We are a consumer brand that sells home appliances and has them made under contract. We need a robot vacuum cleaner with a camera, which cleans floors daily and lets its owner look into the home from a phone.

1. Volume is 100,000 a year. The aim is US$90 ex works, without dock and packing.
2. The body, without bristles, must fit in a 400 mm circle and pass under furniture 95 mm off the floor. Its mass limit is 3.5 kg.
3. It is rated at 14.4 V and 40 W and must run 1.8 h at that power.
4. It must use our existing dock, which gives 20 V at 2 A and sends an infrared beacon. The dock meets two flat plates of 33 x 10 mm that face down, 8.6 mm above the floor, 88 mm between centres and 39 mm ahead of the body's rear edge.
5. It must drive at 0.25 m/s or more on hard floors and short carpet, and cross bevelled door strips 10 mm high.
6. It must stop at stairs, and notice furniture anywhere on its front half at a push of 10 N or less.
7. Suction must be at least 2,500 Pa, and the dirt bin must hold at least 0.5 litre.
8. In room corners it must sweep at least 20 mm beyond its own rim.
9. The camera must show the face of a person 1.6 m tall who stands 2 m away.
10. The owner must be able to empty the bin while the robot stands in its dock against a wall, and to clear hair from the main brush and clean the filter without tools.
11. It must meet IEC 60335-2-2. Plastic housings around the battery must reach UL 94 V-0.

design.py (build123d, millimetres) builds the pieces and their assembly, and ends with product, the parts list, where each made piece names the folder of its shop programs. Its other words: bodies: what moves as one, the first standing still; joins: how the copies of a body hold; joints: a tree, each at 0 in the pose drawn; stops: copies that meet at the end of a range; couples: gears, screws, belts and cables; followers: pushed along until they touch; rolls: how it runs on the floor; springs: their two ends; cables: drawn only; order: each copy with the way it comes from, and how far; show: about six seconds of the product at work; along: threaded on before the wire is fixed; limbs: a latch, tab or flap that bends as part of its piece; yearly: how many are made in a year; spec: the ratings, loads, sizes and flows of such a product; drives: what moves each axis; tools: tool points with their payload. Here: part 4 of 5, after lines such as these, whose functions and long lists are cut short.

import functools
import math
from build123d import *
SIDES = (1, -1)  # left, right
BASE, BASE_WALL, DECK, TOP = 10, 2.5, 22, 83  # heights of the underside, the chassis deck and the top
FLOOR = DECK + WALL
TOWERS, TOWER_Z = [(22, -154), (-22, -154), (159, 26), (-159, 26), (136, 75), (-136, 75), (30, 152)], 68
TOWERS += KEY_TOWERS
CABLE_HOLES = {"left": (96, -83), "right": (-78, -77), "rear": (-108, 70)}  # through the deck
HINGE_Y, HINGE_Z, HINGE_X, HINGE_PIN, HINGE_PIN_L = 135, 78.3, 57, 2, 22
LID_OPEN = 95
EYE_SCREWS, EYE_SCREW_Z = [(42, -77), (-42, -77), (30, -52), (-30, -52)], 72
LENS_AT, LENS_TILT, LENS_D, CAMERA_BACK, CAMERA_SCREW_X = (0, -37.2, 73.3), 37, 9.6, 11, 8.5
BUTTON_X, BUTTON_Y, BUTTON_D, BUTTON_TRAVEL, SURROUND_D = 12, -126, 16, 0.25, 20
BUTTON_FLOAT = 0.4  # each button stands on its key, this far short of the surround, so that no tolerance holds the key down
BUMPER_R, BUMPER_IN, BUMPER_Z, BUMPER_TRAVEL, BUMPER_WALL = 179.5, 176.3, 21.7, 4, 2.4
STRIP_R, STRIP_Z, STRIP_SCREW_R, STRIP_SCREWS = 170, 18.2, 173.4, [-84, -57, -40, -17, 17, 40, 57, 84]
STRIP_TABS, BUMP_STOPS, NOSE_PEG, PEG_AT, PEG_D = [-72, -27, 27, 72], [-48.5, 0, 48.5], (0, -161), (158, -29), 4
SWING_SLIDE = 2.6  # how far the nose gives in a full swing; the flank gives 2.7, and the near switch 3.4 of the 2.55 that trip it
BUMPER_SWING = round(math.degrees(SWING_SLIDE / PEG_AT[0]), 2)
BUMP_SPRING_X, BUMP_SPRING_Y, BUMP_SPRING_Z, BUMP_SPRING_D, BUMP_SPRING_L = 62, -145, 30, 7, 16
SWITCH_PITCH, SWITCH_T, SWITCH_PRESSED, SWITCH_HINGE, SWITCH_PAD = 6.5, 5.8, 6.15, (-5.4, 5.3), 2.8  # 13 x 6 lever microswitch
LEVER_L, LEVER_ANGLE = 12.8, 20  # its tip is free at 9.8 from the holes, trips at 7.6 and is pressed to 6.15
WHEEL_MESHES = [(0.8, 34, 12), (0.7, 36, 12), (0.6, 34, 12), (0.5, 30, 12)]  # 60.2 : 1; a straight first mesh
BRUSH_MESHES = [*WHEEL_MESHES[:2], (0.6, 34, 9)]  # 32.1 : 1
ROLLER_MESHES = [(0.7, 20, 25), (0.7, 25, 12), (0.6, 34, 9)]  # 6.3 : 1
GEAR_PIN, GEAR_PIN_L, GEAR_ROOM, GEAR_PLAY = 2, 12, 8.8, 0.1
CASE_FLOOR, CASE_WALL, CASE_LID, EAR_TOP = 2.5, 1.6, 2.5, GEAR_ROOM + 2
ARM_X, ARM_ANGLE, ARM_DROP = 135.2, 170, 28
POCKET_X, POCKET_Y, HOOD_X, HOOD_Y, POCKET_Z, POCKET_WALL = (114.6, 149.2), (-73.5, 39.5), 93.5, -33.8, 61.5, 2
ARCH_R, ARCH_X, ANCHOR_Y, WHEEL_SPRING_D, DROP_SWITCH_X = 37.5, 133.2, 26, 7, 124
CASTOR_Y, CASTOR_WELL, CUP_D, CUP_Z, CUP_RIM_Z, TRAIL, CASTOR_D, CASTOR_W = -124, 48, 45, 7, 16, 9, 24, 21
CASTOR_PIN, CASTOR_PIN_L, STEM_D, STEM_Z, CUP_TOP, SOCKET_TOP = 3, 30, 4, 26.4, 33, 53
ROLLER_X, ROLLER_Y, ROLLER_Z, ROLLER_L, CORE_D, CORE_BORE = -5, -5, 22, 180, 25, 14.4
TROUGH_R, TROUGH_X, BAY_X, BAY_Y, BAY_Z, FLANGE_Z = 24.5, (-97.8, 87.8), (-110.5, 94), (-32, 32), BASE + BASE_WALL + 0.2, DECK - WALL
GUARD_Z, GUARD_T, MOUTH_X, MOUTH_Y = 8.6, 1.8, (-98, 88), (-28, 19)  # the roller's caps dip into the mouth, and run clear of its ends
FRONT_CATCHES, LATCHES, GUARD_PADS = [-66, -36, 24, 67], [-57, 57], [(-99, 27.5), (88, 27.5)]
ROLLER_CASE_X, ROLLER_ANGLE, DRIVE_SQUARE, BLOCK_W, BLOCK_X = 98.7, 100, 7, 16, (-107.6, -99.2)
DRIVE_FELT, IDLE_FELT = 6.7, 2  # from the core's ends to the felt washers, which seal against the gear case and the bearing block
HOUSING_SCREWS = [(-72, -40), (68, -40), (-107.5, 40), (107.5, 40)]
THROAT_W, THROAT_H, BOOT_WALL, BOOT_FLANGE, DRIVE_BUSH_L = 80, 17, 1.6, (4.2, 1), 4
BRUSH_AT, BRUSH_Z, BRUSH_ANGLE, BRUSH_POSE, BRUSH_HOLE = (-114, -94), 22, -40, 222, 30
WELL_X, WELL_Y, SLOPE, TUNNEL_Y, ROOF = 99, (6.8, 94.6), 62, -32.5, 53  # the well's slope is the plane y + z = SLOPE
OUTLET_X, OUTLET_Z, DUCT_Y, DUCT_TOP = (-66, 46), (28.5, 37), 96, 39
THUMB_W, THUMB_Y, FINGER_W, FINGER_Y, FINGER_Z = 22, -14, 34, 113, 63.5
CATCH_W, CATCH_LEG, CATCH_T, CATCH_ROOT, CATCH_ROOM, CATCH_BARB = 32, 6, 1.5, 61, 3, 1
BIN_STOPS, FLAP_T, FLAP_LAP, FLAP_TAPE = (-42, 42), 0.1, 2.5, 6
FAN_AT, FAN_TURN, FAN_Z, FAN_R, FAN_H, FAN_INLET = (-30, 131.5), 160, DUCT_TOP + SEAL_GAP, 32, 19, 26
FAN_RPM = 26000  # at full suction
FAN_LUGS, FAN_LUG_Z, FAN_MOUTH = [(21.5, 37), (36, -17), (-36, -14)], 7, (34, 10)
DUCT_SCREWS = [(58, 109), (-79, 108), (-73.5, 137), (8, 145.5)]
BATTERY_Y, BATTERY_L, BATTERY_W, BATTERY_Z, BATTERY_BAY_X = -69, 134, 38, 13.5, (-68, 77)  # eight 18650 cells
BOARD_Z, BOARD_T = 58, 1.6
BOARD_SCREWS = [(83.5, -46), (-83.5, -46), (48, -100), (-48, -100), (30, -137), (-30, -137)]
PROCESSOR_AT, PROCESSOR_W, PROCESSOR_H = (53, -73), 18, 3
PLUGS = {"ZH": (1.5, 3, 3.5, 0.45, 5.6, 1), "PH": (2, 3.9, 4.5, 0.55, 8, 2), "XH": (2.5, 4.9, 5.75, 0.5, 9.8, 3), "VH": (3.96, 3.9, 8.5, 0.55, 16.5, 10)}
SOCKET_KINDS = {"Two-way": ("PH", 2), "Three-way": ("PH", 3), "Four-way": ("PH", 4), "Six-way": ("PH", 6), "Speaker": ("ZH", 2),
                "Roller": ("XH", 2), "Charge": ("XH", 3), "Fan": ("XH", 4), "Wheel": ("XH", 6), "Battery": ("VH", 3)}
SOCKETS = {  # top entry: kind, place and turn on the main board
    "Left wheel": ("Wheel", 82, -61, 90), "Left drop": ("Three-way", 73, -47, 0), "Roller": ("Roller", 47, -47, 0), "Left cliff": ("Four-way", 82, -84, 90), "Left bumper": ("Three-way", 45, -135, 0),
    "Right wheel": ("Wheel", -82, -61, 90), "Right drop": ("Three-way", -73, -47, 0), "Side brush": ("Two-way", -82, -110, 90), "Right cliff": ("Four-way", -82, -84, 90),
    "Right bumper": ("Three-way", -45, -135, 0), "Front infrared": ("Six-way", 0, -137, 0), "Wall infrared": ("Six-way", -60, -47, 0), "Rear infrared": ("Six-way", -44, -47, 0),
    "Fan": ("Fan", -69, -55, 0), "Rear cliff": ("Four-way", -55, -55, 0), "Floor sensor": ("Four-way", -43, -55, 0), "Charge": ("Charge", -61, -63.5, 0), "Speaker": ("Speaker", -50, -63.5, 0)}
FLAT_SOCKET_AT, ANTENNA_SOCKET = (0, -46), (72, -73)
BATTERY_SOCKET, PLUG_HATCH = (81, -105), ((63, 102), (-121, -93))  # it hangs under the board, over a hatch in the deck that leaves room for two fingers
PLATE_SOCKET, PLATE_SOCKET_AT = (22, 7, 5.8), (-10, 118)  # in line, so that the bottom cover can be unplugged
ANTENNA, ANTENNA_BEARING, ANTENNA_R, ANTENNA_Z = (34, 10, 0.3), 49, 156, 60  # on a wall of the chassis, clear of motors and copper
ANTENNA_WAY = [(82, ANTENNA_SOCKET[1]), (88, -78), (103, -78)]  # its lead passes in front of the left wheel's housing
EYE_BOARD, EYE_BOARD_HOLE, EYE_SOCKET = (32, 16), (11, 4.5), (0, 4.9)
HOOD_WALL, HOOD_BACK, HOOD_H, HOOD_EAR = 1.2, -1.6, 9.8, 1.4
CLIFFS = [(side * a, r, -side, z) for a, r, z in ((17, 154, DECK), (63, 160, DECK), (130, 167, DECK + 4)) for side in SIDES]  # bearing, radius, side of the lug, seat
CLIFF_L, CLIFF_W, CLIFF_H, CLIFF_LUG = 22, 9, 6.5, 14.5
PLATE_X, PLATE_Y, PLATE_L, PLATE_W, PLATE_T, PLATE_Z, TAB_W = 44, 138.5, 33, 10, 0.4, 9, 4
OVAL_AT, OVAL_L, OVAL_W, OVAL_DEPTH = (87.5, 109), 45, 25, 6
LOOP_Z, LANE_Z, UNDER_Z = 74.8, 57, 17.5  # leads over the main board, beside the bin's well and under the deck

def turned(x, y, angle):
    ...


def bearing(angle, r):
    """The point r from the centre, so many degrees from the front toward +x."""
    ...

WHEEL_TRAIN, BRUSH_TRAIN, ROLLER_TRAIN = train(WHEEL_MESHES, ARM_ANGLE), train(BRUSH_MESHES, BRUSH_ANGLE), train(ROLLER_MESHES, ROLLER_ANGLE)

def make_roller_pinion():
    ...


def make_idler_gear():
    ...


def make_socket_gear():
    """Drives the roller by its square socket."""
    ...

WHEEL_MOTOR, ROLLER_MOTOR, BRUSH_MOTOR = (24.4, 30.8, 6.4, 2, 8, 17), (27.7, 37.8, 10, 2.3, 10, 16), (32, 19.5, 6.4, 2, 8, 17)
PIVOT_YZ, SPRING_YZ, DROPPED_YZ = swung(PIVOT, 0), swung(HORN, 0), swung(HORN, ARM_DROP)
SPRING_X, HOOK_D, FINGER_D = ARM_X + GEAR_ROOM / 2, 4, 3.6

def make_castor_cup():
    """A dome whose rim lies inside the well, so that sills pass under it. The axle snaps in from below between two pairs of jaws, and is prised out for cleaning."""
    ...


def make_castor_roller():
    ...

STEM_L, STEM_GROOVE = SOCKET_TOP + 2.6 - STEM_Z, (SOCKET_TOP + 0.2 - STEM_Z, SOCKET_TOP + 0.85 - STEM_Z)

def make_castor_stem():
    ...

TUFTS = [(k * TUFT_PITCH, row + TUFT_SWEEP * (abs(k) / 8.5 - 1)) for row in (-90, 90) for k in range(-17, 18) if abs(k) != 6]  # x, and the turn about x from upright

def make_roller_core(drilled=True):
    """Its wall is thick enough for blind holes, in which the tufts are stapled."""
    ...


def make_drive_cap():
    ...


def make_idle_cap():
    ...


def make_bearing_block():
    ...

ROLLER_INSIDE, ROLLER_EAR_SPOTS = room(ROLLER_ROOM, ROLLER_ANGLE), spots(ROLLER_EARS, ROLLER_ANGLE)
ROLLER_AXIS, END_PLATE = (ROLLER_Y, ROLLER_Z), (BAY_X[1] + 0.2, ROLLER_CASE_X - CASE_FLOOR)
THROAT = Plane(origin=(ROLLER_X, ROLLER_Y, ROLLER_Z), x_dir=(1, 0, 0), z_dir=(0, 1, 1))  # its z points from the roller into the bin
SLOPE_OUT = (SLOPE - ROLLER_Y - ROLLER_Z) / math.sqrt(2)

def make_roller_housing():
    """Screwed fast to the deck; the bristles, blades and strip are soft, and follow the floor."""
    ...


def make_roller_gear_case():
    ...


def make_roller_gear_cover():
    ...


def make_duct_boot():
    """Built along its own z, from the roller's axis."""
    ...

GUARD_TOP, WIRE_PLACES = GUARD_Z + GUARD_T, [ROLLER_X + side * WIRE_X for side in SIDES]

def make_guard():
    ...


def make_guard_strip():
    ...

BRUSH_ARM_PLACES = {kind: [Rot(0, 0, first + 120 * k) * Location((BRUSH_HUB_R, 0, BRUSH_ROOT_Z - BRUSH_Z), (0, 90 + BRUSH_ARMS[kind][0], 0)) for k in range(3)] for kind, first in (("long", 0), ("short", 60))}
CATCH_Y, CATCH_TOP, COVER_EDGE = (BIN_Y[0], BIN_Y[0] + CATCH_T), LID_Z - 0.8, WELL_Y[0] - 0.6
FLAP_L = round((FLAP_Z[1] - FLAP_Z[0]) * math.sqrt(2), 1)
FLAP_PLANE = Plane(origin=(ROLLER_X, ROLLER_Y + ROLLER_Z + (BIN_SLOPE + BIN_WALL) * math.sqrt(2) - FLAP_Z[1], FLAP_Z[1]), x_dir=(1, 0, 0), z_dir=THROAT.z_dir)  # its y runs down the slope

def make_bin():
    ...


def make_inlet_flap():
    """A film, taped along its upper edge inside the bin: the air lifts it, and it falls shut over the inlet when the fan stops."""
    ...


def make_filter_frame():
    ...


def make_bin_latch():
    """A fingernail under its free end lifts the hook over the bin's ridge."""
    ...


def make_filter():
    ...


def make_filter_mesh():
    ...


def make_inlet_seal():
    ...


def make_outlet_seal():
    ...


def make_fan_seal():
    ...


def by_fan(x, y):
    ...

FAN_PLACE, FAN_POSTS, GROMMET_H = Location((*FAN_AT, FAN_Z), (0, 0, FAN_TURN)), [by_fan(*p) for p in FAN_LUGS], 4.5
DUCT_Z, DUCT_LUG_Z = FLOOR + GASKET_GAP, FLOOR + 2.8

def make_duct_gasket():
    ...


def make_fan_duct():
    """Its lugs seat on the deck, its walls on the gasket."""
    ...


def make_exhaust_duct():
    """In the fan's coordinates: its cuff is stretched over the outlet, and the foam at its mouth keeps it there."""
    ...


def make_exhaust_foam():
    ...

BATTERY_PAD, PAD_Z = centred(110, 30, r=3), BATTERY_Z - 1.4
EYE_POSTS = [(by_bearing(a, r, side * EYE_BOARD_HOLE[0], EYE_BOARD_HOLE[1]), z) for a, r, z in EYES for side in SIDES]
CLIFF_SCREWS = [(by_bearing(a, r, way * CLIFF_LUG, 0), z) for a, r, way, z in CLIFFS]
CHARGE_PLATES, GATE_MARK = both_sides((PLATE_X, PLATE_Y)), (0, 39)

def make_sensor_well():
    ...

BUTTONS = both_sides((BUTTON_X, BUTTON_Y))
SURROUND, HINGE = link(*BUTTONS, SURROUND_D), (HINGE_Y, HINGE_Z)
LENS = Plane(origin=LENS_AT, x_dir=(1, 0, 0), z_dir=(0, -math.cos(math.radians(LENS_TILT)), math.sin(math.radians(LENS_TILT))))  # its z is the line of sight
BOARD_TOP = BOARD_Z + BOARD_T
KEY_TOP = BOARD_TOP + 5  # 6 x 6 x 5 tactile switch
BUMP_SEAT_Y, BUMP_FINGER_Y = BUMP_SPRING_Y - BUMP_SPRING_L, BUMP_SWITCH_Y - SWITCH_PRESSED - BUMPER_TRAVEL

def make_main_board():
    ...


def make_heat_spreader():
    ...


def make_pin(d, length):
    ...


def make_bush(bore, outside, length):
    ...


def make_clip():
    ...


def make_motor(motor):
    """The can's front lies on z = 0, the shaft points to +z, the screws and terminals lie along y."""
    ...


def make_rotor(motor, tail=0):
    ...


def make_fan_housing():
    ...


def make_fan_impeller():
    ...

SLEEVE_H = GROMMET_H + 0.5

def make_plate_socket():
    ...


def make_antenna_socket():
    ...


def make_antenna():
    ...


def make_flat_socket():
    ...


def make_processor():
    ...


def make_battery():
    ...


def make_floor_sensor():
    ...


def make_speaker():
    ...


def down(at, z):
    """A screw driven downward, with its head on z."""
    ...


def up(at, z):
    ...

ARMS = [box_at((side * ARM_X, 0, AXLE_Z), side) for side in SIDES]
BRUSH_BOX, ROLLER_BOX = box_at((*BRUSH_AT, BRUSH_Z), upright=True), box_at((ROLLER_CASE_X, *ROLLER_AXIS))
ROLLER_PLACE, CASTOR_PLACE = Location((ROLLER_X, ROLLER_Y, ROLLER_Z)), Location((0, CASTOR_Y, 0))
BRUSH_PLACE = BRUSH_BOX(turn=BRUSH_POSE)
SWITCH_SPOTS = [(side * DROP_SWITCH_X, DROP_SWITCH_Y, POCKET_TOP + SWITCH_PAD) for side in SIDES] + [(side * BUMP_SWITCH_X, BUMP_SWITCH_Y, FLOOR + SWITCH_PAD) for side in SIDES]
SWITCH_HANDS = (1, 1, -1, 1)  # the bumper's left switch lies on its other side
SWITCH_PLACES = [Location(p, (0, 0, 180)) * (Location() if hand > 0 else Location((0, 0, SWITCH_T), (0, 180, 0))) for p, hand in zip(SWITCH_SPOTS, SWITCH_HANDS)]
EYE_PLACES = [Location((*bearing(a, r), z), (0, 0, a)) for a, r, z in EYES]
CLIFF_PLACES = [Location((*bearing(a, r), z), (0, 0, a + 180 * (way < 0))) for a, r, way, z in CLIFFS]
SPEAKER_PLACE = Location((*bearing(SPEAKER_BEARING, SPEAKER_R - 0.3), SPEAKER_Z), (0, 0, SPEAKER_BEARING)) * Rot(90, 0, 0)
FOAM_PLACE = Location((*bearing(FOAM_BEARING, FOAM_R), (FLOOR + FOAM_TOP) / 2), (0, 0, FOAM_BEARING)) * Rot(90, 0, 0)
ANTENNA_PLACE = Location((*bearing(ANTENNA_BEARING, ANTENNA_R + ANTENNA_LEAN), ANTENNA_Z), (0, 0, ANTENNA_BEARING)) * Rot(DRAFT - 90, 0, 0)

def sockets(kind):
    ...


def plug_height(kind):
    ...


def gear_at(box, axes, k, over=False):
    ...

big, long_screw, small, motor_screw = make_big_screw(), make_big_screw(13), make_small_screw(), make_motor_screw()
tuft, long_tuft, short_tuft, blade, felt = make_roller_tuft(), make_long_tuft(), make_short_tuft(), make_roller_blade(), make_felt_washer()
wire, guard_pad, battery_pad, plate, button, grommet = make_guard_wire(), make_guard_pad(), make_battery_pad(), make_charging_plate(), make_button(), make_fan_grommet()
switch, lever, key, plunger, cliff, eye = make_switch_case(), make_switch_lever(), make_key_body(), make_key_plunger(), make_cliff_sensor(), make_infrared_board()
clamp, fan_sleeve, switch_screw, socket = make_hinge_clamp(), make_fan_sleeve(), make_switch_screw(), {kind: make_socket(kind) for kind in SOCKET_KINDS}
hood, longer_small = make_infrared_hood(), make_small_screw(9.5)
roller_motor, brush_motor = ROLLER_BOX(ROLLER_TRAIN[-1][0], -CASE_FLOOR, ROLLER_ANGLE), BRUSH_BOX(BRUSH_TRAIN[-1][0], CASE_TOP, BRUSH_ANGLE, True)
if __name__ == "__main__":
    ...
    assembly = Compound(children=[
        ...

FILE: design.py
        *[BRUSH_PLACE * place * long_tuft for place in BRUSH_ARM_PLACES["long"]],  # Long tuft
        *[BRUSH_PLACE * place * short_tuft for place in BRUSH_ARM_PLACES["short"]],  # Short tuft
        CASTOR_PLACE * make_castor_cup(),  # Castor cup-1
        CASTOR_PLACE * Location((0, TRAIL, CASTOR_D / 2), (0, 90, 0)) * make_castor_roller(),  # Castor roller-1
        CASTOR_PLACE * Location((-CASTOR_PIN_L / 2, TRAIL, CASTOR_D / 2), (0, 90, 0)) * make_pin(CASTOR_PIN, CASTOR_PIN_L),  # Castor pin-1
        CASTOR_PLACE * Location((0, 0, STEM_Z)) * make_castor_stem(),  # Castor stem-1
        CASTOR_PLACE * Location((0, 0, STEM_Z + STEM_GROOVE[0])) * make_clip(),  # Castor clip-1
        Location() * make_roller_housing(),  # Roller housing-1
        *[up(p, FLANGE_Z) * big for p in HOUSING_SCREWS],  # Housing screw
        THROAT.location * make_duct_boot(),  # Duct boot-1
        THROAT.offset(SLOPE_OUT + BOOT_FLANGE[1]).location * make_inlet_seal(),  # Inlet seal-1
        ROLLER_BOX() * make_roller_gear_case(),  # Roller gear case-1
        ROLLER_BOX() * make_roller_gear_cover(),  # Roller gear cover-1
        ROLLER_BOX(ROLLER_EAR_SPOTS[2], EAR_TOP) * small,  # Roller cover screw-1
        *[ROLLER_BOX(p, EAR_TOP) * longer_small for p in ROLLER_EAR_SPOTS[:2]],  # Roller case screw
        roller_motor * make_motor(ROLLER_MOTOR),  # Roller motor-1
        roller_motor * make_rotor(ROLLER_MOTOR),  # Roller rotor-1
        ROLLER_BOX(ROLLER_TRAIN[-1][0], 0.2, ROLLER_TRAIN[-1][1]) * make_roller_pinion(),  # Roller pinion-1
        gear_at(ROLLER_BOX, ROLLER_TRAIN, 1) * make_idler_gear(),  # Idler gear-1
        ROLLER_BOX() * make_socket_gear(),  # Socket gear-1
        ROLLER_BOX(w=-DRIVE_BUSH_L) * make_bush(12, 16, DRIVE_BUSH_L),  # Drive bush-1
        ROLLER_PLACE * make_roller_core(),  # Roller core-1
        *[ROLLER_PLACE * Rot(turn, 0, 0) * blade for turn in (0, 180)],  # Roller blade
        *[ROLLER_PLACE * Location((x, 0, 0), (turn, 0, 0)) * tuft for x, turn in TUFTS],  # Roller tuft
        ROLLER_PLACE * Location((ROLLER_L / 2, 0, 0), (0, 90, 0)) * make_drive_cap(),  # Drive cap-1
        ROLLER_PLACE * Location((-ROLLER_L / 2, 0, 0), (0, -90, 0)) * make_idle_cap(),  # Idle cap-1
        *[ROLLER_PLACE * Location((side * (ROLLER_L / 2 + out), 0, 0), (0, side * 90, 0)) * felt for side, out in zip(SIDES, (DRIVE_FELT, IDLE_FELT))],  # Felt washer
        Location((BLOCK_X[1], *ROLLER_AXIS), (0, -90, 0)) * make_bearing_block(),  # Bearing block-1
        Location((BLOCK_X[1], *ROLLER_AXIS), (0, -90, 0)) * make_bush(6, 10, 6),  # Idle bush-1
        Location() * make_guard(),  # Guard-1
        *[Location((x, 0, 0)) * wire for x in WIRE_PLACES],  # Guard wire
        Location() * make_guard_strip(),  # Guard strip-1
        *[Location((*p, GUARD_Z - 1)) * guard_pad for p in GUARD_PADS],  # Guard pad
        Location() * make_bin(),  # Bin-1
        FLAP_PLANE.location * make_inlet_flap(),  # Inlet flap-1
        Location() * make_filter_frame(),  # Filter frame-1
        Location() * make_bin_latch(),  # Bin latch-1
        Location() * make_filter(),  # Filter-1
        Location() * make_filter_mesh(),  # Filter mesh-1
        Location() * make_fan_duct(),  # Fan duct-1
        Location((0, 0, FLOOR)) * make_duct_gasket(),  # Duct gasket-1
        *[down(p, DUCT_LUG_Z) * big for p in DUCT_SCREWS],  # Duct screw
        Location((sum(OUTLET_X) / 2, DUCT_Y, sum(OUTLET_Z) / 2), (90, 0, 0)) * make_outlet_seal(),  # Outlet seal-1
        Location((*FAN_AT, DUCT_TOP)) * make_fan_seal(),  # Fan seal-1
        FAN_PLACE * make_fan_housing(),  # Fan-1
        FAN_PLACE * make_fan_impeller(),  # Fan impeller-1
        *[Location((*p, FAN_Z + FAN_LUG_Z)) * grommet for p in FAN_POSTS],  # Fan grommet
        *[Location((*p, FAN_Z + FAN_LUG_Z)) * fan_sleeve for p in FAN_POSTS],  # Fan sleeve
        *[down(p, FAN_Z + FAN_LUG_Z + SLEEVE_H) * long_screw for p in FAN_POSTS],  # Fan screw
        FAN_PLACE * make_exhaust_duct(),  # Exhaust duct-1
        FOAM_PLACE * make_exhaust_foam(),  # Exhaust foam-1
        Location((0, BATTERY_Y, BATTERY_Z + BATTERY_W / 2)) * make_battery(),  # Battery-1
        *[Location((0, BATTERY_Y, z)) * battery_pad for z in (PAD_Z, ROOF - 2)],  # Battery pad
        Location((0, 0, BOARD_Z)) * make_main_board(),  # Main board-1
        *[down(p, BOARD_TOP) * big for p in BOARD_SCREWS],  # Board screw
        Location((*PROCESSOR_AT, BOARD_TOP)) * make_processor(),  # Processor-1
        Location((*PROCESSOR_AT, BOARD_TOP + PROCESSOR_H)) * make_heat_spreader(),  # Heat spreader-1
        *[Location((*p, BOARD_TOP)) * key for p in BUTTONS],  # Key
        *[Location((*p, BOARD_TOP)) * plunger for p in BUTTONS],  # Key plunger
        *[place * socket["Two-way"] for place in sockets("Two-way")],  # Two-way socket
        *[place * socket["Three-way"] for place in sockets("Three-way")],  # Three-way socket
        *[place * socket["Four-way"] for place in sockets("Four-way")],  # Four-way socket
        *[place * socket["Six-way"] for place in sockets("Six-way")],  # Six-way socket
        *[place * socket["Speaker"] for place in sockets("Speaker")],  # Speaker socket
        *[place * socket["Roller"] for place in sockets("Roller")],  # Roller socket
        *[place * socket["Charge"] for place in sockets("Charge")],  # Charge socket
        *[place * socket["Fan"] for place in sockets("Fan")],  # Fan socket
        *[place * socket["Wheel"] for place in sockets("Wheel")],  # Wheel socket
        Location((*BATTERY_SOCKET, BOARD_Z), (180, 0, 90)) * socket["Battery"],  # Battery socket-1
        Location((*ANTENNA_SOCKET, BOARD_TOP)) * make_antenna_socket(),  # Antenna socket-1
        ANTENNA_PLACE * make_antenna(),  # Antenna-1
        Location((*FLAT_SOCKET_AT, BOARD_TOP)) * make_flat_socket(),  # Camera socket-1
        *[place * eye for place in EYE_PLACES],  # Infrared board
        *[place * Location((*EYE_SOCKET, BOARD_T)) * socket["Six-way"] for place in EYE_PLACES],  # Infrared socket
        *[place * Location((0, 0, BOARD_T)) * hood for place in EYE_PLACES],  # Infrared hood
        *[down(p, z + BOARD_T + HOOD_EAR) * longer_small for p, z in EYE_POSTS],  # Infrared screw
        *[place * cliff for place in CLIFF_PLACES],  # Cliff sensor
        *[up(p, z - 1.4) * small for p, z in CLIFF_SCREWS],  # Cliff screw
        *[Location((*p, PLATE_Z)) * plate for p in CHARGE_PLATES],  # Charging plate
        Location((*PLATE_SOCKET_AT, BASE + BASE_WALL)) * make_plate_socket(),  # Plate socket-1
        Location() * make_sensor_well(),  # Sensor well-1
        Location((*OVAL_AT, BASE + OVAL_DEPTH + 1.5)) * make_floor_sensor(),  # Floor sensor-1
        SPEAKER_PLACE * make_speaker(),  # Speaker-1
    ])


# ---- The product
X, Y, Z = (1, 0, 0), (0, 1, 0), (0, 0, 1)
ABOVE, BELOW = Z, (0, 0, -1)
WHITE, GREY, TEAL, BLACK, NATURAL = "#f4f5f6 plastic", "#8d9096 plastic", "#14a08c plastic", "black plastic", "#ece8dc plastic"


def copies(name, first, last=None):
    """Copies 1 to first, or first to last."""
    return [f"{name}-{k}" for k in (range(first, last + 1) if last else range(1, first + 1))]


def made(material, finish, *names, **words):
    return {name: {"folder": name.lower().replace(" ", "_"), "material": material, "finish": finish, **words} for name in names}


def bought(what, finish=None, material=None, **grams):
    """Parts of one unit, each with its mass."""
    return {name.replace("_", " "): {"bought": what, "finish": finish, "material": material, "grams": g} for name, g in grams.items()}


def standard(size, *names):
    return {name: {"bought": size} for name in names}


def motor_parts(name, what, motor, grams):
    tapped = [{"male": False, "d": 2.5, "pitch": 0.45, "from": [0, side * motor[5] / 2, 0], "to": [0, side * motor[5] / 2, -4]} for side in SIDES]
    return {f"{name} motor": {"bought": what, "material": "steel", "finish": "zinc steel", "grams": grams[0], "threads": tapped},
            f"{name} rotor": {"bought": what, "material": "steel", "finish": "copper", "grams": grams[1]}}


def point(place):
    return list(place.position)


def hinge(name, on, at, axis=X, **words):
    return {"name": name, "type": "hinge", "on": on, "moves": name, "at": list(at), "axis": list(axis), **words}


def slide(name, at, axis, travel, **words):
    return {"name": name, "type": "slide", "on": "frame", "moves": name, "at": list(at), "axis": list(axis), "range": [0, travel], **words}


def put(names, way=None, travel=30):
    return {"put": [names] if isinstance(names, str) else list(names), **({"from": list(way), "travel": travel} if way else {})}


def group(name, *steps):
    return {"group": name, "steps": list(steps)}


def ratio(meshes):
    return math.prod(wheel / small for _, wheel, small in meshes)


def drive(joint, name, k, meshes, rated, stall, rpm, share=1):
    """From the motor's rated and stall torque (N m), its speed under load, and the share of its stall current that the driver passes; each mesh loses 6 %."""
    gain = ratio(meshes) * 0.94 ** len(meshes)
    return {"joint": joint, "by": [f"{name} motor-{k}", f"{name} rotor-{k}"], "rated": round(rated * gain, 3), "peak": round(stall * share * gain, 2), "speed": round(6 * rpm / ratio(meshes))}


WHEEL_MOTOR_NAME = "brushed DC motor 370, 12 V, 6000 rpm, 1.3 A stalled, with knurled shaft and two-channel Hall encoder"
FAN_NAME = f"brushless motor with centrifugal blower fan, 14.4 V 22 W, {FAN_RPM} rpm, 3000 Pa, with driver, grommets and sleeves"
SWITCH_NAME = "lever microswitch 12.8 x 5.8, gold contacts, 0.1 A"
PIECES = {
    **made("PC-ABS V0", WHITE, "Chassis", "Bottom cover", "Top cover"), **made("PC-ABS", WHITE, "Lid", "Guard"),
    **made("ABS", WHITE, "Bumper", "Bumper strip", "Roller housing", "Filter frame", "Fan duct", "Brush core"),
    **made("ABS", GREY, "Left wheel housing", "Right wheel housing"), **made("ABS", BLACK, "Sensor well", "Infrared hood"), **made("PET", "clear", "Inlet flap", flexible=True),
    **made("PA6-GF30", GREY, "Left arm", "Right arm", set=True), **made("PA6-GF30", BLACK, "Brush gear case", set=True), **made("PA6-GF30", BLACK, "Roller gear case", "Hinge clamp"),
    **made("PA6", GREY, "Left arm cover", "Right arm cover"), **made("PA6", BLACK, "Brush gear cover", "Roller gear cover"),
    **made("ABS", TEAL, "Camera rim", "Bin latch"), **made("PVC", TEAL, "Roller core"), **made("ABS", "#38393c plastic", "Wheel hub"),
    **made("PC", BLACK, "Camera recess", "Bumper window"), **made("PC", "#e6e9ec plastic", "Button", "Button surround"), **made("PC", "clear", "Bin"),
    **made("acetal (POM)", NATURAL, "Wheel pinion", "Second gear", "Output gear", "Socket gear", "Drive cap", "Idle cap", "Bearing block"),
    **made("PA6", NATURAL, "First gear", "Third gear", "Idler gear", "Brush pinion", "Roller pinion"),
    **made("acetal (POM)", WHITE, "Castor cup"), **made("PA6", BLACK, "Castor roller"), **made("cold-heading steel C10C", "zinc steel", "Castor stem"),
    **made("TPE", "black rubber", "Tyre"), **made("TPE", "#d9dbde plastic", "Brush hub"), **made("TPU", "#14a08c rubber", "Roller blade"),
    **made("rubber EPDM", "black rubber", "Duct boot", "Exhaust duct", "Guard strip", "Guard pad"),
    **made("foam", "black foam", "Inlet seal", "Outlet seal", "Fan seal", "Duct gasket", "Exhaust foam", "Battery pad"), **made("felt", "grey felt", "Felt washer"),
    **made("spring steel", "steel", "Wheel spring", "Bumper spring"), **made("stainless steel 304", "stainless steel", "Guard wire"),
    **made("brass C260", "nickel", "Charging plate", set=True), **made("aluminium 5052-H32", "aluminium", "Heat spreader"),
    **made("FR4", "green", "Main board", "Infrared board"),
    **standard("TAPPING 2.9x9.5", "Bottom screw", "Top screw", "Module screw", "Hub screw", "Brush case screw", "Housing screw", "Duct screw", "Board screw"),
    **standard("TAPPING 2.2x6.5", "Camera screw", "Recess screw", "Clamp screw", "Strip screw", "Arm screw", "Brush cover screw", "Roller cover screw", "Cliff screw"),
    **standard("TAPPING 2.2x9.5", "Roller case screw", "Infrared screw"),
    **standard("TAPPING 2.9x13", "Fan screw"), **standard("TAPPING 1.7x10", "Switch screw"), **standard("MAGNET 6x2", "Magnet"), **standard("DIN6799 3.2", "Castor clip"),
    **standard("ISO7045 M2.5x5", "Motor screw"),  # bought with a patch of thread lock
    **standard("ISO2338 2x12", "Gear pin"), **standard("ISO2338 2x22", "Hinge pin"), **standard("ISO2338 5x60", "Pivot pin"),
    **standard("ISO2338 3x30", "Castor pin"),
    **standard("BEARING 688", "Bearing inner ring", "Bearing outer ring"),
    **bought("sintered bronze bush 12 x 16 x 4", "bronze", "sintered bronze", Drive_bush=2.4),
    **bought("sintered bronze bush 6 x 10 x 6", "bronze", "sintered bronze", Idle_bush=2), **bought("wrapped steel bush 5 x 7 x 5, PTFE lined", "zinc steel", "steel", Pivot_bush=0.7),
    **motor_parts("Wheel", WHEEL_MOTOR_NAME, WHEEL_MOTOR, (36, 15)), **bought(WHEEL_MOTOR_NAME, "green", "FR4", Encoder_board=1.5), **bought(WHEEL_MOTOR_NAME, "dark grey", "ferrite", Encoder_magnet=1.2),
    **motor_parts("Roller", "brushed DC motor 385, 12 V, 9500 rpm, 4.3 A stalled, with knurled shaft", ROLLER_MOTOR, (53, 23)),
    **motor_parts("Brush", "flat brushed DC motor 500, 12 V, 5600 rpm, 0.5 A stalled, with knurled shaft", BRUSH_MOTOR, (32, 13)),
    **bought(FAN_NAME, NATURAL, "PBT", Fan=78, Fan_impeller=24), **bought(FAN_NAME, "black rubber", "rubber", Fan_grommet=0.2), **bought(FAN_NAME, "zinc steel", "steel", Fan_sleeve=0.3),
    **bought("lithium-ion battery pack 4S2P 18650, 14.4 V 5200 mAh, with protection board and thermistor", "#2b62b5 plastic", "PVC", Battery=400),
    **bought(SWITCH_NAME, BLACK, "pbt", Switch=0.5), **bought(SWITCH_NAME, "stainless steel", "stainless steel 301", Switch_lever=0.1),
    **bought("tactile switch 6 x 6 x 5, surface mount, 1.6 N", BLACK, "pa6", Key=0.25, Key_plunger=0.03),
    **{f"{kind} socket": {"bought": f"JST {family} socket and plug, {ways} ways, {PLUGS[family][5]} A a way", "finish": NATURAL, "material": "PA6", "grams": round(0.03 * PLUGS[family][0] ** 2 * ways, 2)}
       for kind, (family, ways) in {**SOCKET_KINDS, "Infrared": SOCKET_KINDS["Six-way"]}.items()},
    **bought("JST SM wire-to-wire socket and plug, 2 ways, 3 A a way", BLACK, "PA6", Plate_socket=0.9),
    **bought("U.FL coaxial socket and plug", "gold", "brass", Antenna_socket=0.05), **bought("self-adhesive flexible Wi-Fi antenna, 2.4 GHz, 34 x 10, with coaxial lead", BLACK, "polyimide", Antenna=0.6),
    **bought("flat cable socket, 0.5 mm pitch, 15 ways", NATURAL, "PA6", Camera_socket=0.2),
    **bought("quad-core processor module with memory and Wi-Fi, 5 V 2 W", BLACK, "epoxy", Processor=1.5),
    **bought("camera module 1080p with wide-angle lens, 3.3 V", "#23252b plastic", "PC", Camera=3.5), **bought("cover glass 1 mm, strengthened, cut to shape", "clear", "glass", Camera_window=7.5),
    **bought("infrared cliff sensor module, 3.3 V", "#26262a plastic", "PC", Cliff_sensor=2), **bought("optical floor-tracking sensor module, 3.3 V", "green", "FR4", Floor_sensor=2),
    **bought("mylar loudspeaker 28 mm, 8 ohm, 1 W", "zinc steel", "steel", Speaker=5.5),
    **bought("washable pleated filter with mesh", "white", "PET felt", Filter=18), **bought("washable pleated filter with mesh", "grey", "nylon fabric", Filter_mesh=2),
    **bought("nylon bristle tuft 15 mm, with its anchor staple", BLACK, "nylon", Roller_tuft=0.08),
    **bought("nylon bristle tuft 33 mm", BLACK, "nylon", Long_tuft=0.2), **bought("nylon bristle tuft 22 mm", BLACK, "nylon", Short_tuft=0.14),
}

ROLLER_TUFTS, BRUSH_TUFTS = copies("Roller tuft", len(TUFTS)), copies("Long tuft", 3) + copies("Short tuft", 3)
BOARD_SOCKETS = [c for kind in SOCKET_KINDS for c in copies(f"{kind} socket", len(sockets(kind)))] + ["Camera socket-1", "Antenna socket-1"]
BODIES = {
    "frame": ["Chassis-1"],
    "lid": ["Lid-1", *copies("Magnet", 2)],
    "bumper": ["Bumper-1", "Bumper window-1", "Bumper strip-1", *copies("Strip screw", len(STRIP_SCREWS))],
    "bin": ["Bin-1", "Inlet flap-1", "Filter frame-1", "Bin latch-1", "Filter-1", "Filter mesh-1"],
    "castor swivel": ["Castor cup-1", "Castor stem-1", "Castor pin-1", "Castor clip-1"], "castor roller": ["Castor roller-1"],
    "side brush": ["Output gear-3", "Bearing inner ring-3", "Brush core-1", "Brush hub-1", "Hub screw-3", *BRUSH_TUFTS],
    "roller": ["Roller core-1", "Drive cap-1", "Idle cap-1", "Socket gear-1", *copies("Roller blade", 2), *copies("Felt washer", 2), *ROLLER_TUFTS],
    "fan": ["Fan impeller-1"]}
CATCH_GIVE, FLAP_LIFT = 6, 50
LIMBS = [
    {"name": "bin catch", "of": "Bin-1", "box": [[-CATCH_W / 2 - 0.5, COVER_EDGE - CATCH_BARB - 0.5, CATCH_ROOT + 1], [CATCH_W / 2 + 0.5, CATCH_Y[1] + 0.5, CATCH_TOP + 0.5]],
     "at": [0, sum(CATCH_Y) / 2, CATCH_ROOT + 1], "axis": [-1, 0, 0], "range": [0, CATCH_GIVE]},
    {"name": "inlet flap", "of": "Inlet flap-1", "box": [[-THROAT_W, FLAP_TAPE, -1], [THROAT_W, FLAP_L + 1, 1]], "at": list(FLAP_PLANE.from_local_coords((0, FLAP_TAPE, FLAP_T))), "axis": list(X), "range": [0, FLAP_LIFT]}]
JOINTS = [
    hinge("lid", "frame", (0, *HINGE), (-1, 0, 0), range=[0, LID_OPEN], holds_by="hand"),  # the magnets keep it shut, its weight keeps it open
    {**slide("bumper", (*NOSE_PEG, BUMP_SPRING_Z), Y, BUMPER_TRAVEL), "type": "turn-slide", "about": list(Z),  # a hit from one side swings it on its nose peg
     "range": {"slide": [0, BUMPER_TRAVEL], "turn": [-BUMPER_SWING, BUMPER_SWING]}, "after": {"bumper.slide": SWING_SLIDE}},
    slide("bin", (0, 50, FLOOR), Z, 62, comes_out=True, holds_by="hand", after={"lid": LID_OPEN, "bin catch": CATCH_GIVE}),
    hinge("castor swivel", "frame", (0, CASTOR_Y, CUP_TOP), Z), hinge("castor roller", "castor swivel", (0, CASTOR_Y + TRAIL, CASTOR_D / 2)),
    hinge("side brush", "frame", (*BRUSH_AT, BRUSH_Z - 5), Z), hinge("roller", "frame", point(ROLLER_PLACE)), hinge("fan", "frame", (*FAN_AT, FAN_Z + FAN_H), Z)]
JOINS = [
    ["Camera rim-1", "Top cover-1", "glue"], ["Camera window-1", "Top cover-1", "glue"], ["Button surround-1", "Top cover-1", "glue"],
    ["Bumper window-1", "Bumper-1", "glue"],
    *[[c, "Lid-1" if k < 2 else "Top cover-1", "glue"] for k, c in enumerate(copies("Magnet", 4))],
    ["Castor stem-1", "Castor cup-1", "press"], ["Castor pin-1", "Castor cup-1", "snap"], ["Castor clip-1", "Castor stem-1", "snap"],
    ["Bearing outer ring-3", "Brush gear case-1", "stake"], ["Drive bush-1", "Roller gear case-1", "press"], ["Idle bush-1", "Bearing block-1", "press"],
    ["Brush pinion-1", "Brush rotor-1", "press"], ["Roller pinion-1", "Roller rotor-1", "press"],
    *[["Brush hub-1", c, "overmould"] for c in ["Brush core-1", *BRUSH_TUFTS]], *[[c, "Roller core-1", "overmould"] for c in copies("Roller blade", 2)],
    *[[c, "Roller core-1", "press"] for c in ROLLER_TUFTS],  # a tufting machine drives each tuft home with its staple
    ["Drive cap-1", "Roller core-1", "press"], ["Idle cap-1", "Roller core-1", "press"], ["Felt washer-1", "Drive cap-1", "press"], ["Felt washer-2", "Idle cap-1", "press"],
    ["Guard-1", "Roller housing-1", "snap"], *[[c, "Guard-1", "glue"] for c in ["Guard strip-1", *copies("Guard wire", 2), *copies("Guard pad", 2)]],
    ["Inlet flap-1", "Bin-1", "glue"], ["Filter frame-1", "Bin-1", "snap"], ["Bin latch-1", "Filter frame-1", "weld"], ["Bin latch-1", "Bin-1", "snap"], ["Filter-1", "Filter frame-1", "press"],
    ["Duct boot-1", "Chassis-1", "glue"], ["Inlet seal-1", "Duct boot-1", "glue"], ["Duct gasket-1", "Fan duct-1", "glue"],
    ["Outlet seal-1", "Fan duct-1", "glue"], ["Fan seal-1", "Fan duct-1", "glue"], ["Exhaust duct-1", "Fan-1", "press"], ["Exhaust foam-1", "Chassis-1", "glue"],
    ["Battery pad-1", "Bottom cover-1", "glue"], ["Battery pad-2", "Chassis-1", "glue"], ["Speaker-1", "Chassis-1", "glue"], ["Antenna-1", "Chassis-1", "glue"], ["Plate socket-1", "Bottom cover-1", "glue"],
    *[[c, "Main board-1", "solder"] for c in ["Processor-1", "Battery socket-1", *copies("Key", 2), *BOARD_SOCKETS]], ["Heat spreader-1", "Processor-1", "glue"],
    *[[f"Infrared socket-{k}", f"Infrared board-{k}", "solder"] for k in (1, 2, 3)],
    *[[c, "Bottom cover-1", "stake"] for c in copies("Charging plate", 2)], ["Sensor well-1", "Bottom cover-1", "glue"], ["Floor sensor-1", "Sensor well-1", "glue"]]
STOPS = [{"joint": "lid", "at": at, "between": ["Lid-1", "Top cover-1"]} for at in (0, LID_OPEN)]
STOPS += [{"joint": "bumper.slide", "at": at, "between": [part, "Chassis-1"]} for at, part in ((0, "Bumper strip-1"), (BUMPER_TRAVEL, "Bumper-1"))]
STOPS += [{"joint": "bin", "at": 0, "between": ["Bin-1", "Chassis-1"]}]
COUPLES, FOLLOWERS, SPRINGS, MODULES = [], [], [], []


def gearing(joint, on, box, axes, meshes, axis, stages):
    """Gives each gear after the output a body, a hinge and its couple; stages are (name, copies), from the output to the rotor."""
    for (before, driven), (name, parts), (_, wheel, small), (at, _) in zip([(joint, stages[0][1]), *stages[1:]], stages[1:], meshes, axes[1:]):
        BODIES[name] = parts
        JOINTS.append(hinge(name, on, point(box(at, GEAR_ROOM / 2)), axis))
        COUPLES.append({"follows": name, "drive": before, "ratio": -wheel / small, "between": [parts[0], driven[0]]})


def switch_joint(name, k, presser):
    BODIES[name] = [f"Switch lever-{k}"]
    JOINTS.append(hinge(name, "frame", point(SWITCH_PLACES[k - 1] * Location((*SWITCH_HINGE, SWITCH_T / 2))), (0, 0, -SWITCH_HANDS[k - 1]), range=[0, LEVER_ANGLE - 2]))
    FOLLOWERS.append({"joint": name, "between": [f"Switch lever-{k}", presser], "toward": -1})


for k, (side, hand, arm) in enumerate(zip(SIDES, ("left", "right"), ARMS), 1):
    one = lambda name: f"{name}-{k}"
    some = lambda name, count: copies(name, count * (k - 1) + 1, count * k)
    case, cover, housing = (f"{hand.title()} {name}-1" for name in ("arm", "arm cover", "wheel housing"))
    outboard, inboard, swing, wheel, key_name = (side, 0, 0), (-side, 0, 0), f"{hand} arm", f"{hand} wheel", ("home key", "power key")[k - 1]
    BODIES[swing] = [case, cover, *map(one, ("Wheel motor", "Encoder board", "Bearing outer ring", "Pivot bush")), *some("Arm screw", 4), *some("Gear pin", 3), *some("Motor screw", 2)]
    BODIES[wheel] = [*map(one, ("Output gear", "Wheel hub", "Tyre", "Hub screw", "Bearing inner ring"))]
    BODIES[key_name] = [one("Button"), one("Key plunger")]  # the button only stands on the plunger, and lifts without it
    JOINTS += [hinge(swing, "frame", (side * (HOOD_X + POCKET_X[1]) / 2, *PIVOT_YZ), (-1, 0, 0), range=[0, ARM_DROP], lifted=True), hinge(wheel, swing, point(arm(w=-5))),
               slide(key_name, (*BUTTONS[k - 1], KEY_TOP), BELOW, BUTTON_TRAVEL, range=[-BUTTON_FLOAT, BUTTON_TRAVEL])]
    gearing(wheel, swing, arm, WHEEL_TRAIN, WHEEL_MESHES, X, [(wheel, [one("Output gear")]), *[(f"{hand} {n} gear", [one(f"{n.title()} gear")]) for n in ("third", "second", "first")],
                                                             (f"{hand} rotor", [*map(one, ("Wheel pinion", "Wheel rotor", "Encoder magnet"))])])
    switch_joint(f"{hand} drop switch", k, case)
    switch_joint(f"{hand} bump switch", k + 2, "Bumper-1")
    STOPS += [{"joint": swing, "at": at, "between": [case, housing]} for at in (0, ARM_DROP)]
    STOPS += [{"joint": key_name, "at": -BUTTON_FLOAT, "between": [one("Button"), "Button surround-1"]}, {"joint": key_name, "at": BUTTON_TRAVEL, "between": [one("Key plunger"), one("Key")]}]
    SPRINGS += [{"copy": one("Wheel spring"), "from": [swing, [side * SPRING_X, SPRING_YZ[0] + HOOK_D / 2, SPRING_YZ[1]]], "to": ["frame", [side * SPRING_X, ANCHOR_Y - HOOK_D / 2, SPRING_YZ[1]]]},
                {"copy": one("Bumper spring"), "from": ["frame", [side * BUMP_SPRING_X, BUMP_SPRING_Y, BUMP_SPRING_Z]], "to": ["bumper", [side * BUMP_SPRING_X, BUMP_SEAT_Y, BUMP_SPRING_Z]]}]
    JOINS += [[one("Wheel pinion"), one("Wheel rotor"), "press"], [one("Bearing outer ring"), case, "stake"], [one("Pivot bush"), case, "press"], [one("Tyre"), one("Wheel hub"), "overmould"],
              [one("Pivot pin"), housing, "press"]]
    MODULES += [
        group(wheel, put(one("Wheel hub")), put(one("Tyre"), outboard)),
        group(swing, put(case), put(map(one, ("Bearing inner ring", "Bearing outer ring")), inboard), put(map(one, ("Wheel motor", "Wheel rotor", "Encoder board", "Encoder magnet")), inboard),
              *[put(part, outboard) for part in (one("Pivot bush"), some("Motor screw", 2), some("Gear pin", 3), *map(one, ("Wheel pinion", "First gear", "Third gear", "Second gear", "Output gear")), cover, some("Arm screw", 4))],
              put(f"@{wheel}", inboard), put(one("Hub screw"), inboard)),
        group(f"{hand} module", put(housing), put(f"@{swing}", BELOW, 70), put(one("Pivot pin"), outboard, 70), put(one("Wheel spring"), ABOVE), put(map(one, ("Switch", "Switch lever")), ABOVE),
              put(one("Switch screw"), ABOVE)),
        put(f"@{hand} module", BELOW, 80), put(some("Module screw", 3), BELOW)]
gearing("side brush", "frame", BRUSH_BOX, BRUSH_TRAIN, BRUSH_MESHES, Z,
        [("side brush", ["Output gear-3"]), ("brush third gear", ["Third gear-3"]), ("brush second gear", ["Second gear-3"]), ("brush rotor", ["Brush pinion-1", "Brush rotor-1"])])
gearing("roller", "frame", ROLLER_BOX, ROLLER_TRAIN, ROLLER_MESHES, X,
        [("roller", ["Socket gear-1"]), ("roller idler", ["Idler gear-1"]), ("roller second gear", ["Second gear-4"]), ("roller rotor", ["Roller pinion-1", "Roller rotor-1"])])

LEFT, RIGHT, FRONT, REAR, BEHIND_LENS = X, (-1, 0, 0), (0, -1, 0), Y, tuple(-LENS.z_dir)
ORDER = [
    put("Chassis-1"),
    group("castor roller", put("Castor roller-1"), put("Castor pin-1", LEFT, 35)),
    group("castor", put("Castor cup-1"), put("Castor stem-1", BELOW, 55), put("@castor roller", BELOW)),
    put("@castor", BELOW, 55), put("Castor clip-1", RIGHT, 10),
    put("Duct boot-1", tuple(THROAT.z_dir), 15), put("Inlet seal-1", tuple(THROAT.z_dir), 15), put(["Switch-3", "Switch lever-3"], ABOVE), put(["Switch-4", "Switch lever-4"], ABOVE),
    put(copies("Switch screw", 3, 4), ABOVE), put("Speaker-1", ABOVE, 50), put("Antenna-1", tuple(Plane(ANTENNA_PLACE).z_dir), 10),
    *[group(f"infrared {k}", put(f"Infrared board-{k}"), put(f"Infrared socket-{k}", ABOVE)) for k in (1, 2, 3)],
    *[put(f"@infrared {k}", ABOVE, 50) for k in (1, 2, 3)], put(copies("Infrared hood", 3), ABOVE, 50), put(copies("Infrared screw", 6), ABOVE),
    group("fan duct", put("Fan duct-1"), put("Duct gasket-1", BELOW), put("Outlet seal-1", FRONT), put("Fan seal-1", ABOVE)),
    put("@fan duct", ABOVE, 65), put(copies("Duct screw", len(DUCT_SCREWS)), ABOVE), put("Exhaust foam-1", ABOVE, 60),
    group("fan", put(["Fan-1", "Fan impeller-1", *copies("Fan grommet", 3), *copies("Fan sleeve", 3)]), put("Exhaust duct-1", (*turned(1, 0, FAN_TURN), 0))),
    put("@fan", ABOVE, 45), put(copies("Fan screw", 3), ABOVE),
    *MODULES,
    group("brush motor", put("Brush gear cover-1"), put(["Brush motor-1", "Brush rotor-1"], ABOVE), put(copies("Motor screw", 5, 6), BELOW), put("Brush pinion-1", BELOW)),
    group("brush gearbox", put("Brush gear case-1"), put(["Bearing inner ring-3", "Bearing outer ring-3"], BELOW),
          *[put(part, ABOVE) for part in (copies("Gear pin", 7, 8), "Third gear-3", "Second gear-3", "Output gear-3", "@brush motor", copies("Brush cover screw", 3))]),
    put("@brush gearbox", BELOW, 50), put(copies("Brush case screw", 3), BELOW),
    group("roller drive", put("Roller gear case-1"), put("Drive bush-1", LEFT), put(["Roller motor-1", "Roller rotor-1"], RIGHT),
          *[put(part, LEFT) for part in (copies("Motor screw", 7, 8), copies("Gear pin", 9, 10), "Roller pinion-1", "Second gear-4", "Idler gear-1", "Socket gear-1", "Roller gear cover-1", "Roller cover screw-1")]),
    group("roller housing", put("Roller housing-1"), put("@roller drive", LEFT, 55), put(copies("Roller case screw", 2), LEFT)),
    put("@roller housing", BELOW, 75), put(copies("Housing screw", 4), BELOW),
    group("main board", put("Main board-1"), put(["Processor-1", *BOARD_SOCKETS], ABOVE), *[put([f"Key-{k}", f"Key plunger-{k}"], ABOVE) for k in (1, 2)], put("Heat spreader-1", ABOVE), put("Battery socket-1", BELOW)),
    # Every lead is plugged into the main board while the top is open; the two for the bottom cover hang out below with 150 mm to spare
    put(copies("Cliff sensor", 6), BELOW), put(copies("Cliff screw", 6), BELOW), put("@main board", ABOVE, 45), put(copies("Board screw", 6), ABOVE),
    put(copies("Bumper spring", 2), FRONT), group("bumper", put("Bumper-1"), put("Bumper window-1", FRONT, 40)), put("@bumper", FRONT, 190),
    put("Bumper strip-1", BELOW), put(copies("Strip screw", 8), BELOW),

    group("filter", put("Filter frame-1"), put("Bin latch-1", ABOVE), put(["Filter-1", "Filter mesh-1"], FRONT)),
    group("bin", put("Bin-1"), put("Inlet flap-1", REAR, 75), put("@filter", REAR, 10)), put("@bin", ABOVE, 65),
    group("camera", put("Camera recess-1"), put("Camera-1", BEHIND_LENS), put(copies("Camera screw", 2), BEHIND_LENS)),
    group("lid", put("Lid-1"), put(copies("Magnet", 2), BELOW)),
    group("top", put("Top cover-1"), put(["Camera window-1", *copies("Button", 2), *copies("Magnet", 3, 4)], ABOVE), put(["Camera rim-1", "Button surround-1"], ABOVE),
          put("@camera", BELOW), put(copies("Recess screw", len(EYE_SCREWS)), BELOW), {"put": ["@lid"], "turn": {"at": [0, *HINGE], "axis": list(RIGHT), "angle": 88}, "path": [[0, -13, 0], [0, 0, 30]]},
          *[{"put": [f"Hinge pin-{k}"], "path": [[-(HINGE_PIN_L + 4) * side, 0, 0], [0, 0, -20]]} for k, side in enumerate(SIDES, 1)], put(copies("Hinge clamp", 4), BELOW), put(copies("Clamp screw", 8), BELOW)),
    put("@top", ABOVE, 40), put(copies("Top screw", len(TOWERS)), BELOW, 70),
    put("Battery pad-2", BELOW, 50), put("Battery-1", BELOW, 50),
    group("bottom", put("Bottom cover-1"), put(copies("Charging plate", 2), BELOW), put(["Sensor well-1", "Battery pad-1", "Plate socket-1"], ABOVE), put("Floor sensor-1", ABOVE)),
    put("@bottom", BELOW, 40), put(copies("Bottom screw", 6), BELOW),
    group("bearing block", put("Bearing block-1"), put("Idle bush-1", LEFT)),
    group("roller", put("Roller core-1"), put("Roller blade-1", ABOVE), put("Roller blade-2", BELOW), *[put(c, (0, *turned(0, 1, turn))) for c, (_, turn) in zip(ROLLER_TUFTS, TUFTS)],
          put("Drive cap-1", LEFT), put("Idle cap-1", RIGHT), put("Felt washer-1", LEFT), put("Felt washer-2", RIGHT), put("@bearing block", RIGHT)),
    {"put": ["@roller"], "turn": {"at": [ROLLER_CASE_X - 3, *ROLLER_AXIS], "axis": [0, -1, 0], "angle": 6.2}, "path": [[-6, 0, -0.65], [0, 0, -50]]},
    group("guard", put("Guard-1"), put("Guard strip-1", BELOW), put([*copies("Guard wire", 2), *copies("Guard pad", 2)], BELOW)), put("@guard", BELOW),
    group("side brush", put("Brush core-1"), put("Brush hub-1", BELOW), *[put(c, tuple(Plane(BRUSH_PLACE * place).z_dir), 10) for c, place in zip(BRUSH_TUFTS, sum(BRUSH_ARM_PLACES.values(), []))]),
    put("@side brush", BELOW), put("Hub screw-3", BELOW)]


def cable(d, finish, *corners, first="frame"):
    """A lead along straight runs between its corners, bent at three and a half diameters' radius; first is the body that it starts on."""
    points = [Vector(p) for p in corners]
    runs = [(b - a).normalized() for a, b in zip(points, points[1:])]
    through = [[first, points[0], runs[0]]]
    for at, before, after in zip(points[1:], runs, runs[1:]):
        leg = max(3.5 * d * math.tan(math.radians(before.get_angle(after)) / 2), 1.5 * d)
        through += [["frame", at - before * leg, before], ["frame", at + after * leg, after]]
    through.append(["frame", points[-1], runs[-1]])
    return {"d": d, "finish": f"{finish} plastic", "through": [[body, [round(v, 2) for v in at], [round(v, 3) for v in way]] for body, at, way in through]}


def harness(signals, *corners, d=0.9, step=(0.55, 0.55, 0.55), **words):
    """Supply, signal and return cores, d thick, laid side by side along the same corners, each a step from the last."""
    points, cores, colours = [Vector(p) for p in corners], [], ["red", *signals.split(), "black"]
    for k, colour in enumerate(colours):
        shifts = [Vector(step) * (k - (len(colours) - 1) / 2) for _ in points]
        for end, neighbour in ((0, 1), (-1, -2)):  # the ends stay on their faces
            run = (points[end] - points[neighbour]).normalized()
            shifts[end] -= run * shifts[end].dot(run)
        cores.append(cable(d, colour, *[p + s for p, s in zip(points, shifts)], **words))
    return cores


def to_plug(name, pin=0, z=LOOP_Z):
    """The last two corners of a lead: over its plug on the main board, and into it, so many millimetres from its middle."""
    kind, x, y, turn = SOCKETS[name]
    dx, dy = turned(pin, 0, turn)
    return [(x + dx, y + dy, z), (x + dx, y + dy, BOARD_TOP + plug_height(kind))]


def from_rear(name, pin, lane):
    """Along the channel between the bin's well and the right wheel, over the roller's tunnel and into a plug."""
    x, z, y = lane_x(lane), LANE_Z + 2.3 * lane, -5 - 2.3 * lane
    (px, py, pz), plug = to_plug(name, pin)
    return [(x, 44, z - 14), (x, 14, z), (x, y, z), (px, y, pz), (px, py, pz), plug]


def lane_x(lane):
    return -104.6 - 2.4 * (lane % 3)


def up_rear(name, pin, lane):
    """From under the deck through its rear hole."""
    x, y = lane_x(lane) - 1, CABLE_HOLES["rear"][1] + (2 if lane > 2 else -1.5)
    return [(x, y + 14, UNDER_Z + 0.6 * lane), (x, y, UNDER_Z + 0.6 * lane), (x, y, LANE_Z - 14 + 2.3 * lane), *from_rear(name, pin, lane)]


def cliff_lead(k):
    angle, r, _, seat_z = CLIFFS[k]
    z = min(seat_z - 4.5, DECK - 1.4)
    return [(*bearing(angle, r - CLIFF_W / 2), z), (*bearing(angle, r - CLIFF_W / 2 - 7), z)]


def eye_lead(k, z):
    x, y, top = point(EYE_PLACES[k] * Location((*EYE_SOCKET, BOARD_T + plug_height("Six-way"))))
    return [(x, y, top), (x, y, z)]


# Rails: battery 14.4 V (12 to 16.6 V), 2.8 A at work and 6.2 A with every drive at its limit, on a 10 A plug, behind the pack's protection and a 10 A fuse.
#   A MOSFET switches all of it: the power key closes it and the controller holds it; off, or when the watchdog resets the controller, the pack gives 30 uA.
#   Charge input 20 V, 2 A from the two plates: one diode feeds the charger (1.5 A, ended by its 4.4 h timer, stopped by the pack's thermistor outside 0 to 40 C),
#   another the 5 V converter, so that the docked robot takes nothing from the pack. 5 V, 1 A for the processor and the amplifier;
#   3.3 V, 0.4 A from a regulator for the controller, camera and sensors. The controller pulses the brushed motors down to a mean of 12 V.
# Wheel motors, 1.3 A stalled: a DRV8871 bridge each, which limits them to 0.85 A to spare the last gears; a tyre slips at 0.5 A.
#   Their Hall encoders go to the controller's timers, in the same six-way harness, which is alike on both sides.
# Roller motor, 1 A rated: a DRV8870 that limits it to 2.1 A, a shunt by which the controller stops it above a minute's mean of 1 A, and a 1.1 A resettable fuse; two leads.
# Side brush motor, 0.5 A stalled: a MOSFET with a free-wheel diode, a shunt by which the controller stops it after 2 s above 0.3 A, and a 0.2 A resettable fuse; two leads.
# Fan, 1.5 A: its own driver, fed from the battery, with speed command and pulse on a four-way harness of AWG 24. Speaker: PAM8302 amplifier, two leads.
# Bumper and wheel-drop switches: pulled-up inputs, two leads each. Infrared boards: six cores each. Cliff sensors: three each, two sensors to a four-way plug.
# Floor sensor: I2C harness, plugged at both ends. Camera: flat cable to the processor. Antenna: coaxial lead to the processor.
# There is no stop button: either key, a wheel drop or a cliff stops all drives, and a long press on the power key cuts their supply.
WHEEL_LIMIT, ROLLER_LIMIT = 0.85, 2.1  # amperes
POLES = ((-1, "red"), (1, "black"))
INFRARED, PLATE_LEAD_Z = "yellow white green blue", BASE + BASE_WALL + 4.2
CABLES = [cable(0.3, "white", point(LENS.location * Location((0, -4, -CAMERA_BACK - 0.75))), point(LENS.location * Location((0, 8, -CAMERA_BACK - 0.75))),  # its loop lets the top cover lift 70 mm
                (0, THUMB_Y - 4.5, 73), (0, THUMB_Y - 4.5, 62), (0, -36, 62), (0, -36, 59.5), (0, THUMB_Y - 4.5, 59.5), (0, THUMB_Y - 4.5, 57), (0, FLAT_SOCKET_AT[1] + 7.5, 57),
                (0, FLAT_SOCKET_AT[1] + 5, BOARD_TOP + 1), (0, FLAT_SOCKET_AT[1] + 2, BOARD_TOP + 1)),
          cable(1.1, "grey", (ANTENNA_SOCKET[0] + 3.1, ANTENNA_SOCKET[1], BOARD_TOP + 1.8), *[(*p, BOARD_TOP + 1.8) for p in ANTENNA_WAY], point(ANTENNA_PLACE * Location((0, 0, 12))),
                point(ANTENNA_PLACE * Location((0, 0, ANTENNA[2])))),
          *harness(INFRARED, *eye_lead(0, LOOP_Z - 2), *to_plug("Front infrared", 0, LOOP_Z - 2)),
          *harness(INFRARED, *eye_lead(1, LOOP_Z + 1.2), (SOCKETS["Wall infrared"][1], eye_lead(1, 0)[0][1], LOOP_Z + 1.2), *to_plug("Wall infrared", 0, LOOP_Z + 1.2)),
          *harness(INFRARED, *eye_lead(2, 73), (-34, 112, 73), (-46, 104, 68), (-70, 104, 68), (lane_x(5), 104, 58), *from_rear("Rear infrared", 0, 5)),
          *harness("yellow blue", (*by_fan(0, 8.25), FAN_Z + FAN_H + 7.8), (*by_fan(0, 28), FAN_Z + FAN_H + 7.8), (-80, 105, FAN_Z + FAN_H + 5), (lane_x(8), 105, 62), (lane_x(8), 80, 60),
                   *from_rear("Fan", 0, 8), d=1.3, step=(1.3, -1.3, 0.4)),
          *harness("white green", (OVAL_AT[0] - 4, OVAL_AT[1] - 10, BASE + OVAL_DEPTH + 4.1), (OVAL_AT[0] - 16, OVAL_AT[1] - 10, BASE + OVAL_DEPTH + 4.1), (50, OVAL_AT[1] - 10, UNDER_Z + 1), (40, 45, UNDER_Z + 1), (20, 45, UNDER_Z + 1), (10, 99, UNDER_Z + 1), (-70, 99, UNDER_Z + 1), *up_rear("Floor sensor", 0, 2)),
          *harness("white", *cliff_lead(4), (104, 78, UNDER_Z), (-85, 84, UNDER_Z), *up_rear("Rear cliff", -2, 0)),
          *harness("white", *cliff_lead(5), *up_rear("Rear cliff", 2, 1))]
for side, hand, arm in zip(SIDES, ("Left", "Right"), ARMS):
    k, (hx, hy) = (1 - side) // 2, CABLE_HOLES[hand.lower()]
    x, y, z = point(arm((WHEEL_TRAIN[-1][0][0] + 1.4, WHEEL_TRAIN[-1][0][1] + 9.4), -CASE_FLOOR - WHEEL_MOTOR[1] - 4.6))
    for pin, signal in ((-2, "blue"), (2, "green")):  # the loop lets the module come out far enough to be unplugged from below
        high, over = LOOP_Z + 1.5, to_plug(f"{hand} wheel", pin, LOOP_Z + 1.5)
        loop = [(x + side * pin, -104 - pin, high), (side * (70 - pin), -104 - pin, high), (side * (70 - pin), over[0][1], high)]
        CABLES += harness(signal, (x, y + 0.75 * pin, z), (x, y + 0.75 * pin, high), *loop, *over, first=f"{hand.lower()} arm")
    front = [(70, -121, UNDER_Z), (hx, hy - 28, UNDER_Z)] if side > 0 else [(-42, -108, UNDER_Z), (-62, -97, UNDER_Z), (hx, -95, UNDER_Z)]
    for pin, way in ((-2, [*cliff_lead(k), *front]), (2, [cliff_lead(2 + k)[0], (*bearing(side * CLIFFS[2][0], 149), UNDER_Z - (side > 0)), (side * 122, hy + 2, UNDER_Z - 2.5 * (side > 0))])):
        out = [] if side > 0 else [(hx, hy + pin, 42), (-96, SOCKETS["Right cliff"][2] + pin, 48)]
        over = to_plug(f"{hand} cliff", pin)
        CABLES += harness("white", *way, (hx, hy + pin, way[-1][2]), *out, (side * 96, over[0][1], LOOP_Z), *over)
    for pin, colour in POLES:
        x, y, z = SWITCH_SPOTS[k]
        tip, over = (x - side * 2.54 + pin * 2.54, y + 4.5, z + SWITCH_T / 2), to_plug(f"{hand} drop", pin, LOOP_Z + pin * 0.6 - 0.6)
        loop = [(side * (108 + pin), tip[1]), (side * (108 + pin), -78 - pin), (over[0][0], -78 - pin)]
        CABLES.append(cable(0.9, colour, tip, *[(*p, over[0][2]) for p in (tip[:2], *loop)], *over))
        x, y, z = SWITCH_SPOTS[2 + k]
        tip = (x - side * 2.54 + pin * 2.54, y + 4.5, z + SWITCH_T / 2)
        CABLES.append(cable(0.9, colour, tip, (*tip[:2], LOOP_Z - 2), *to_plug(f"{hand} bumper", pin, LOOP_Z - 2)))
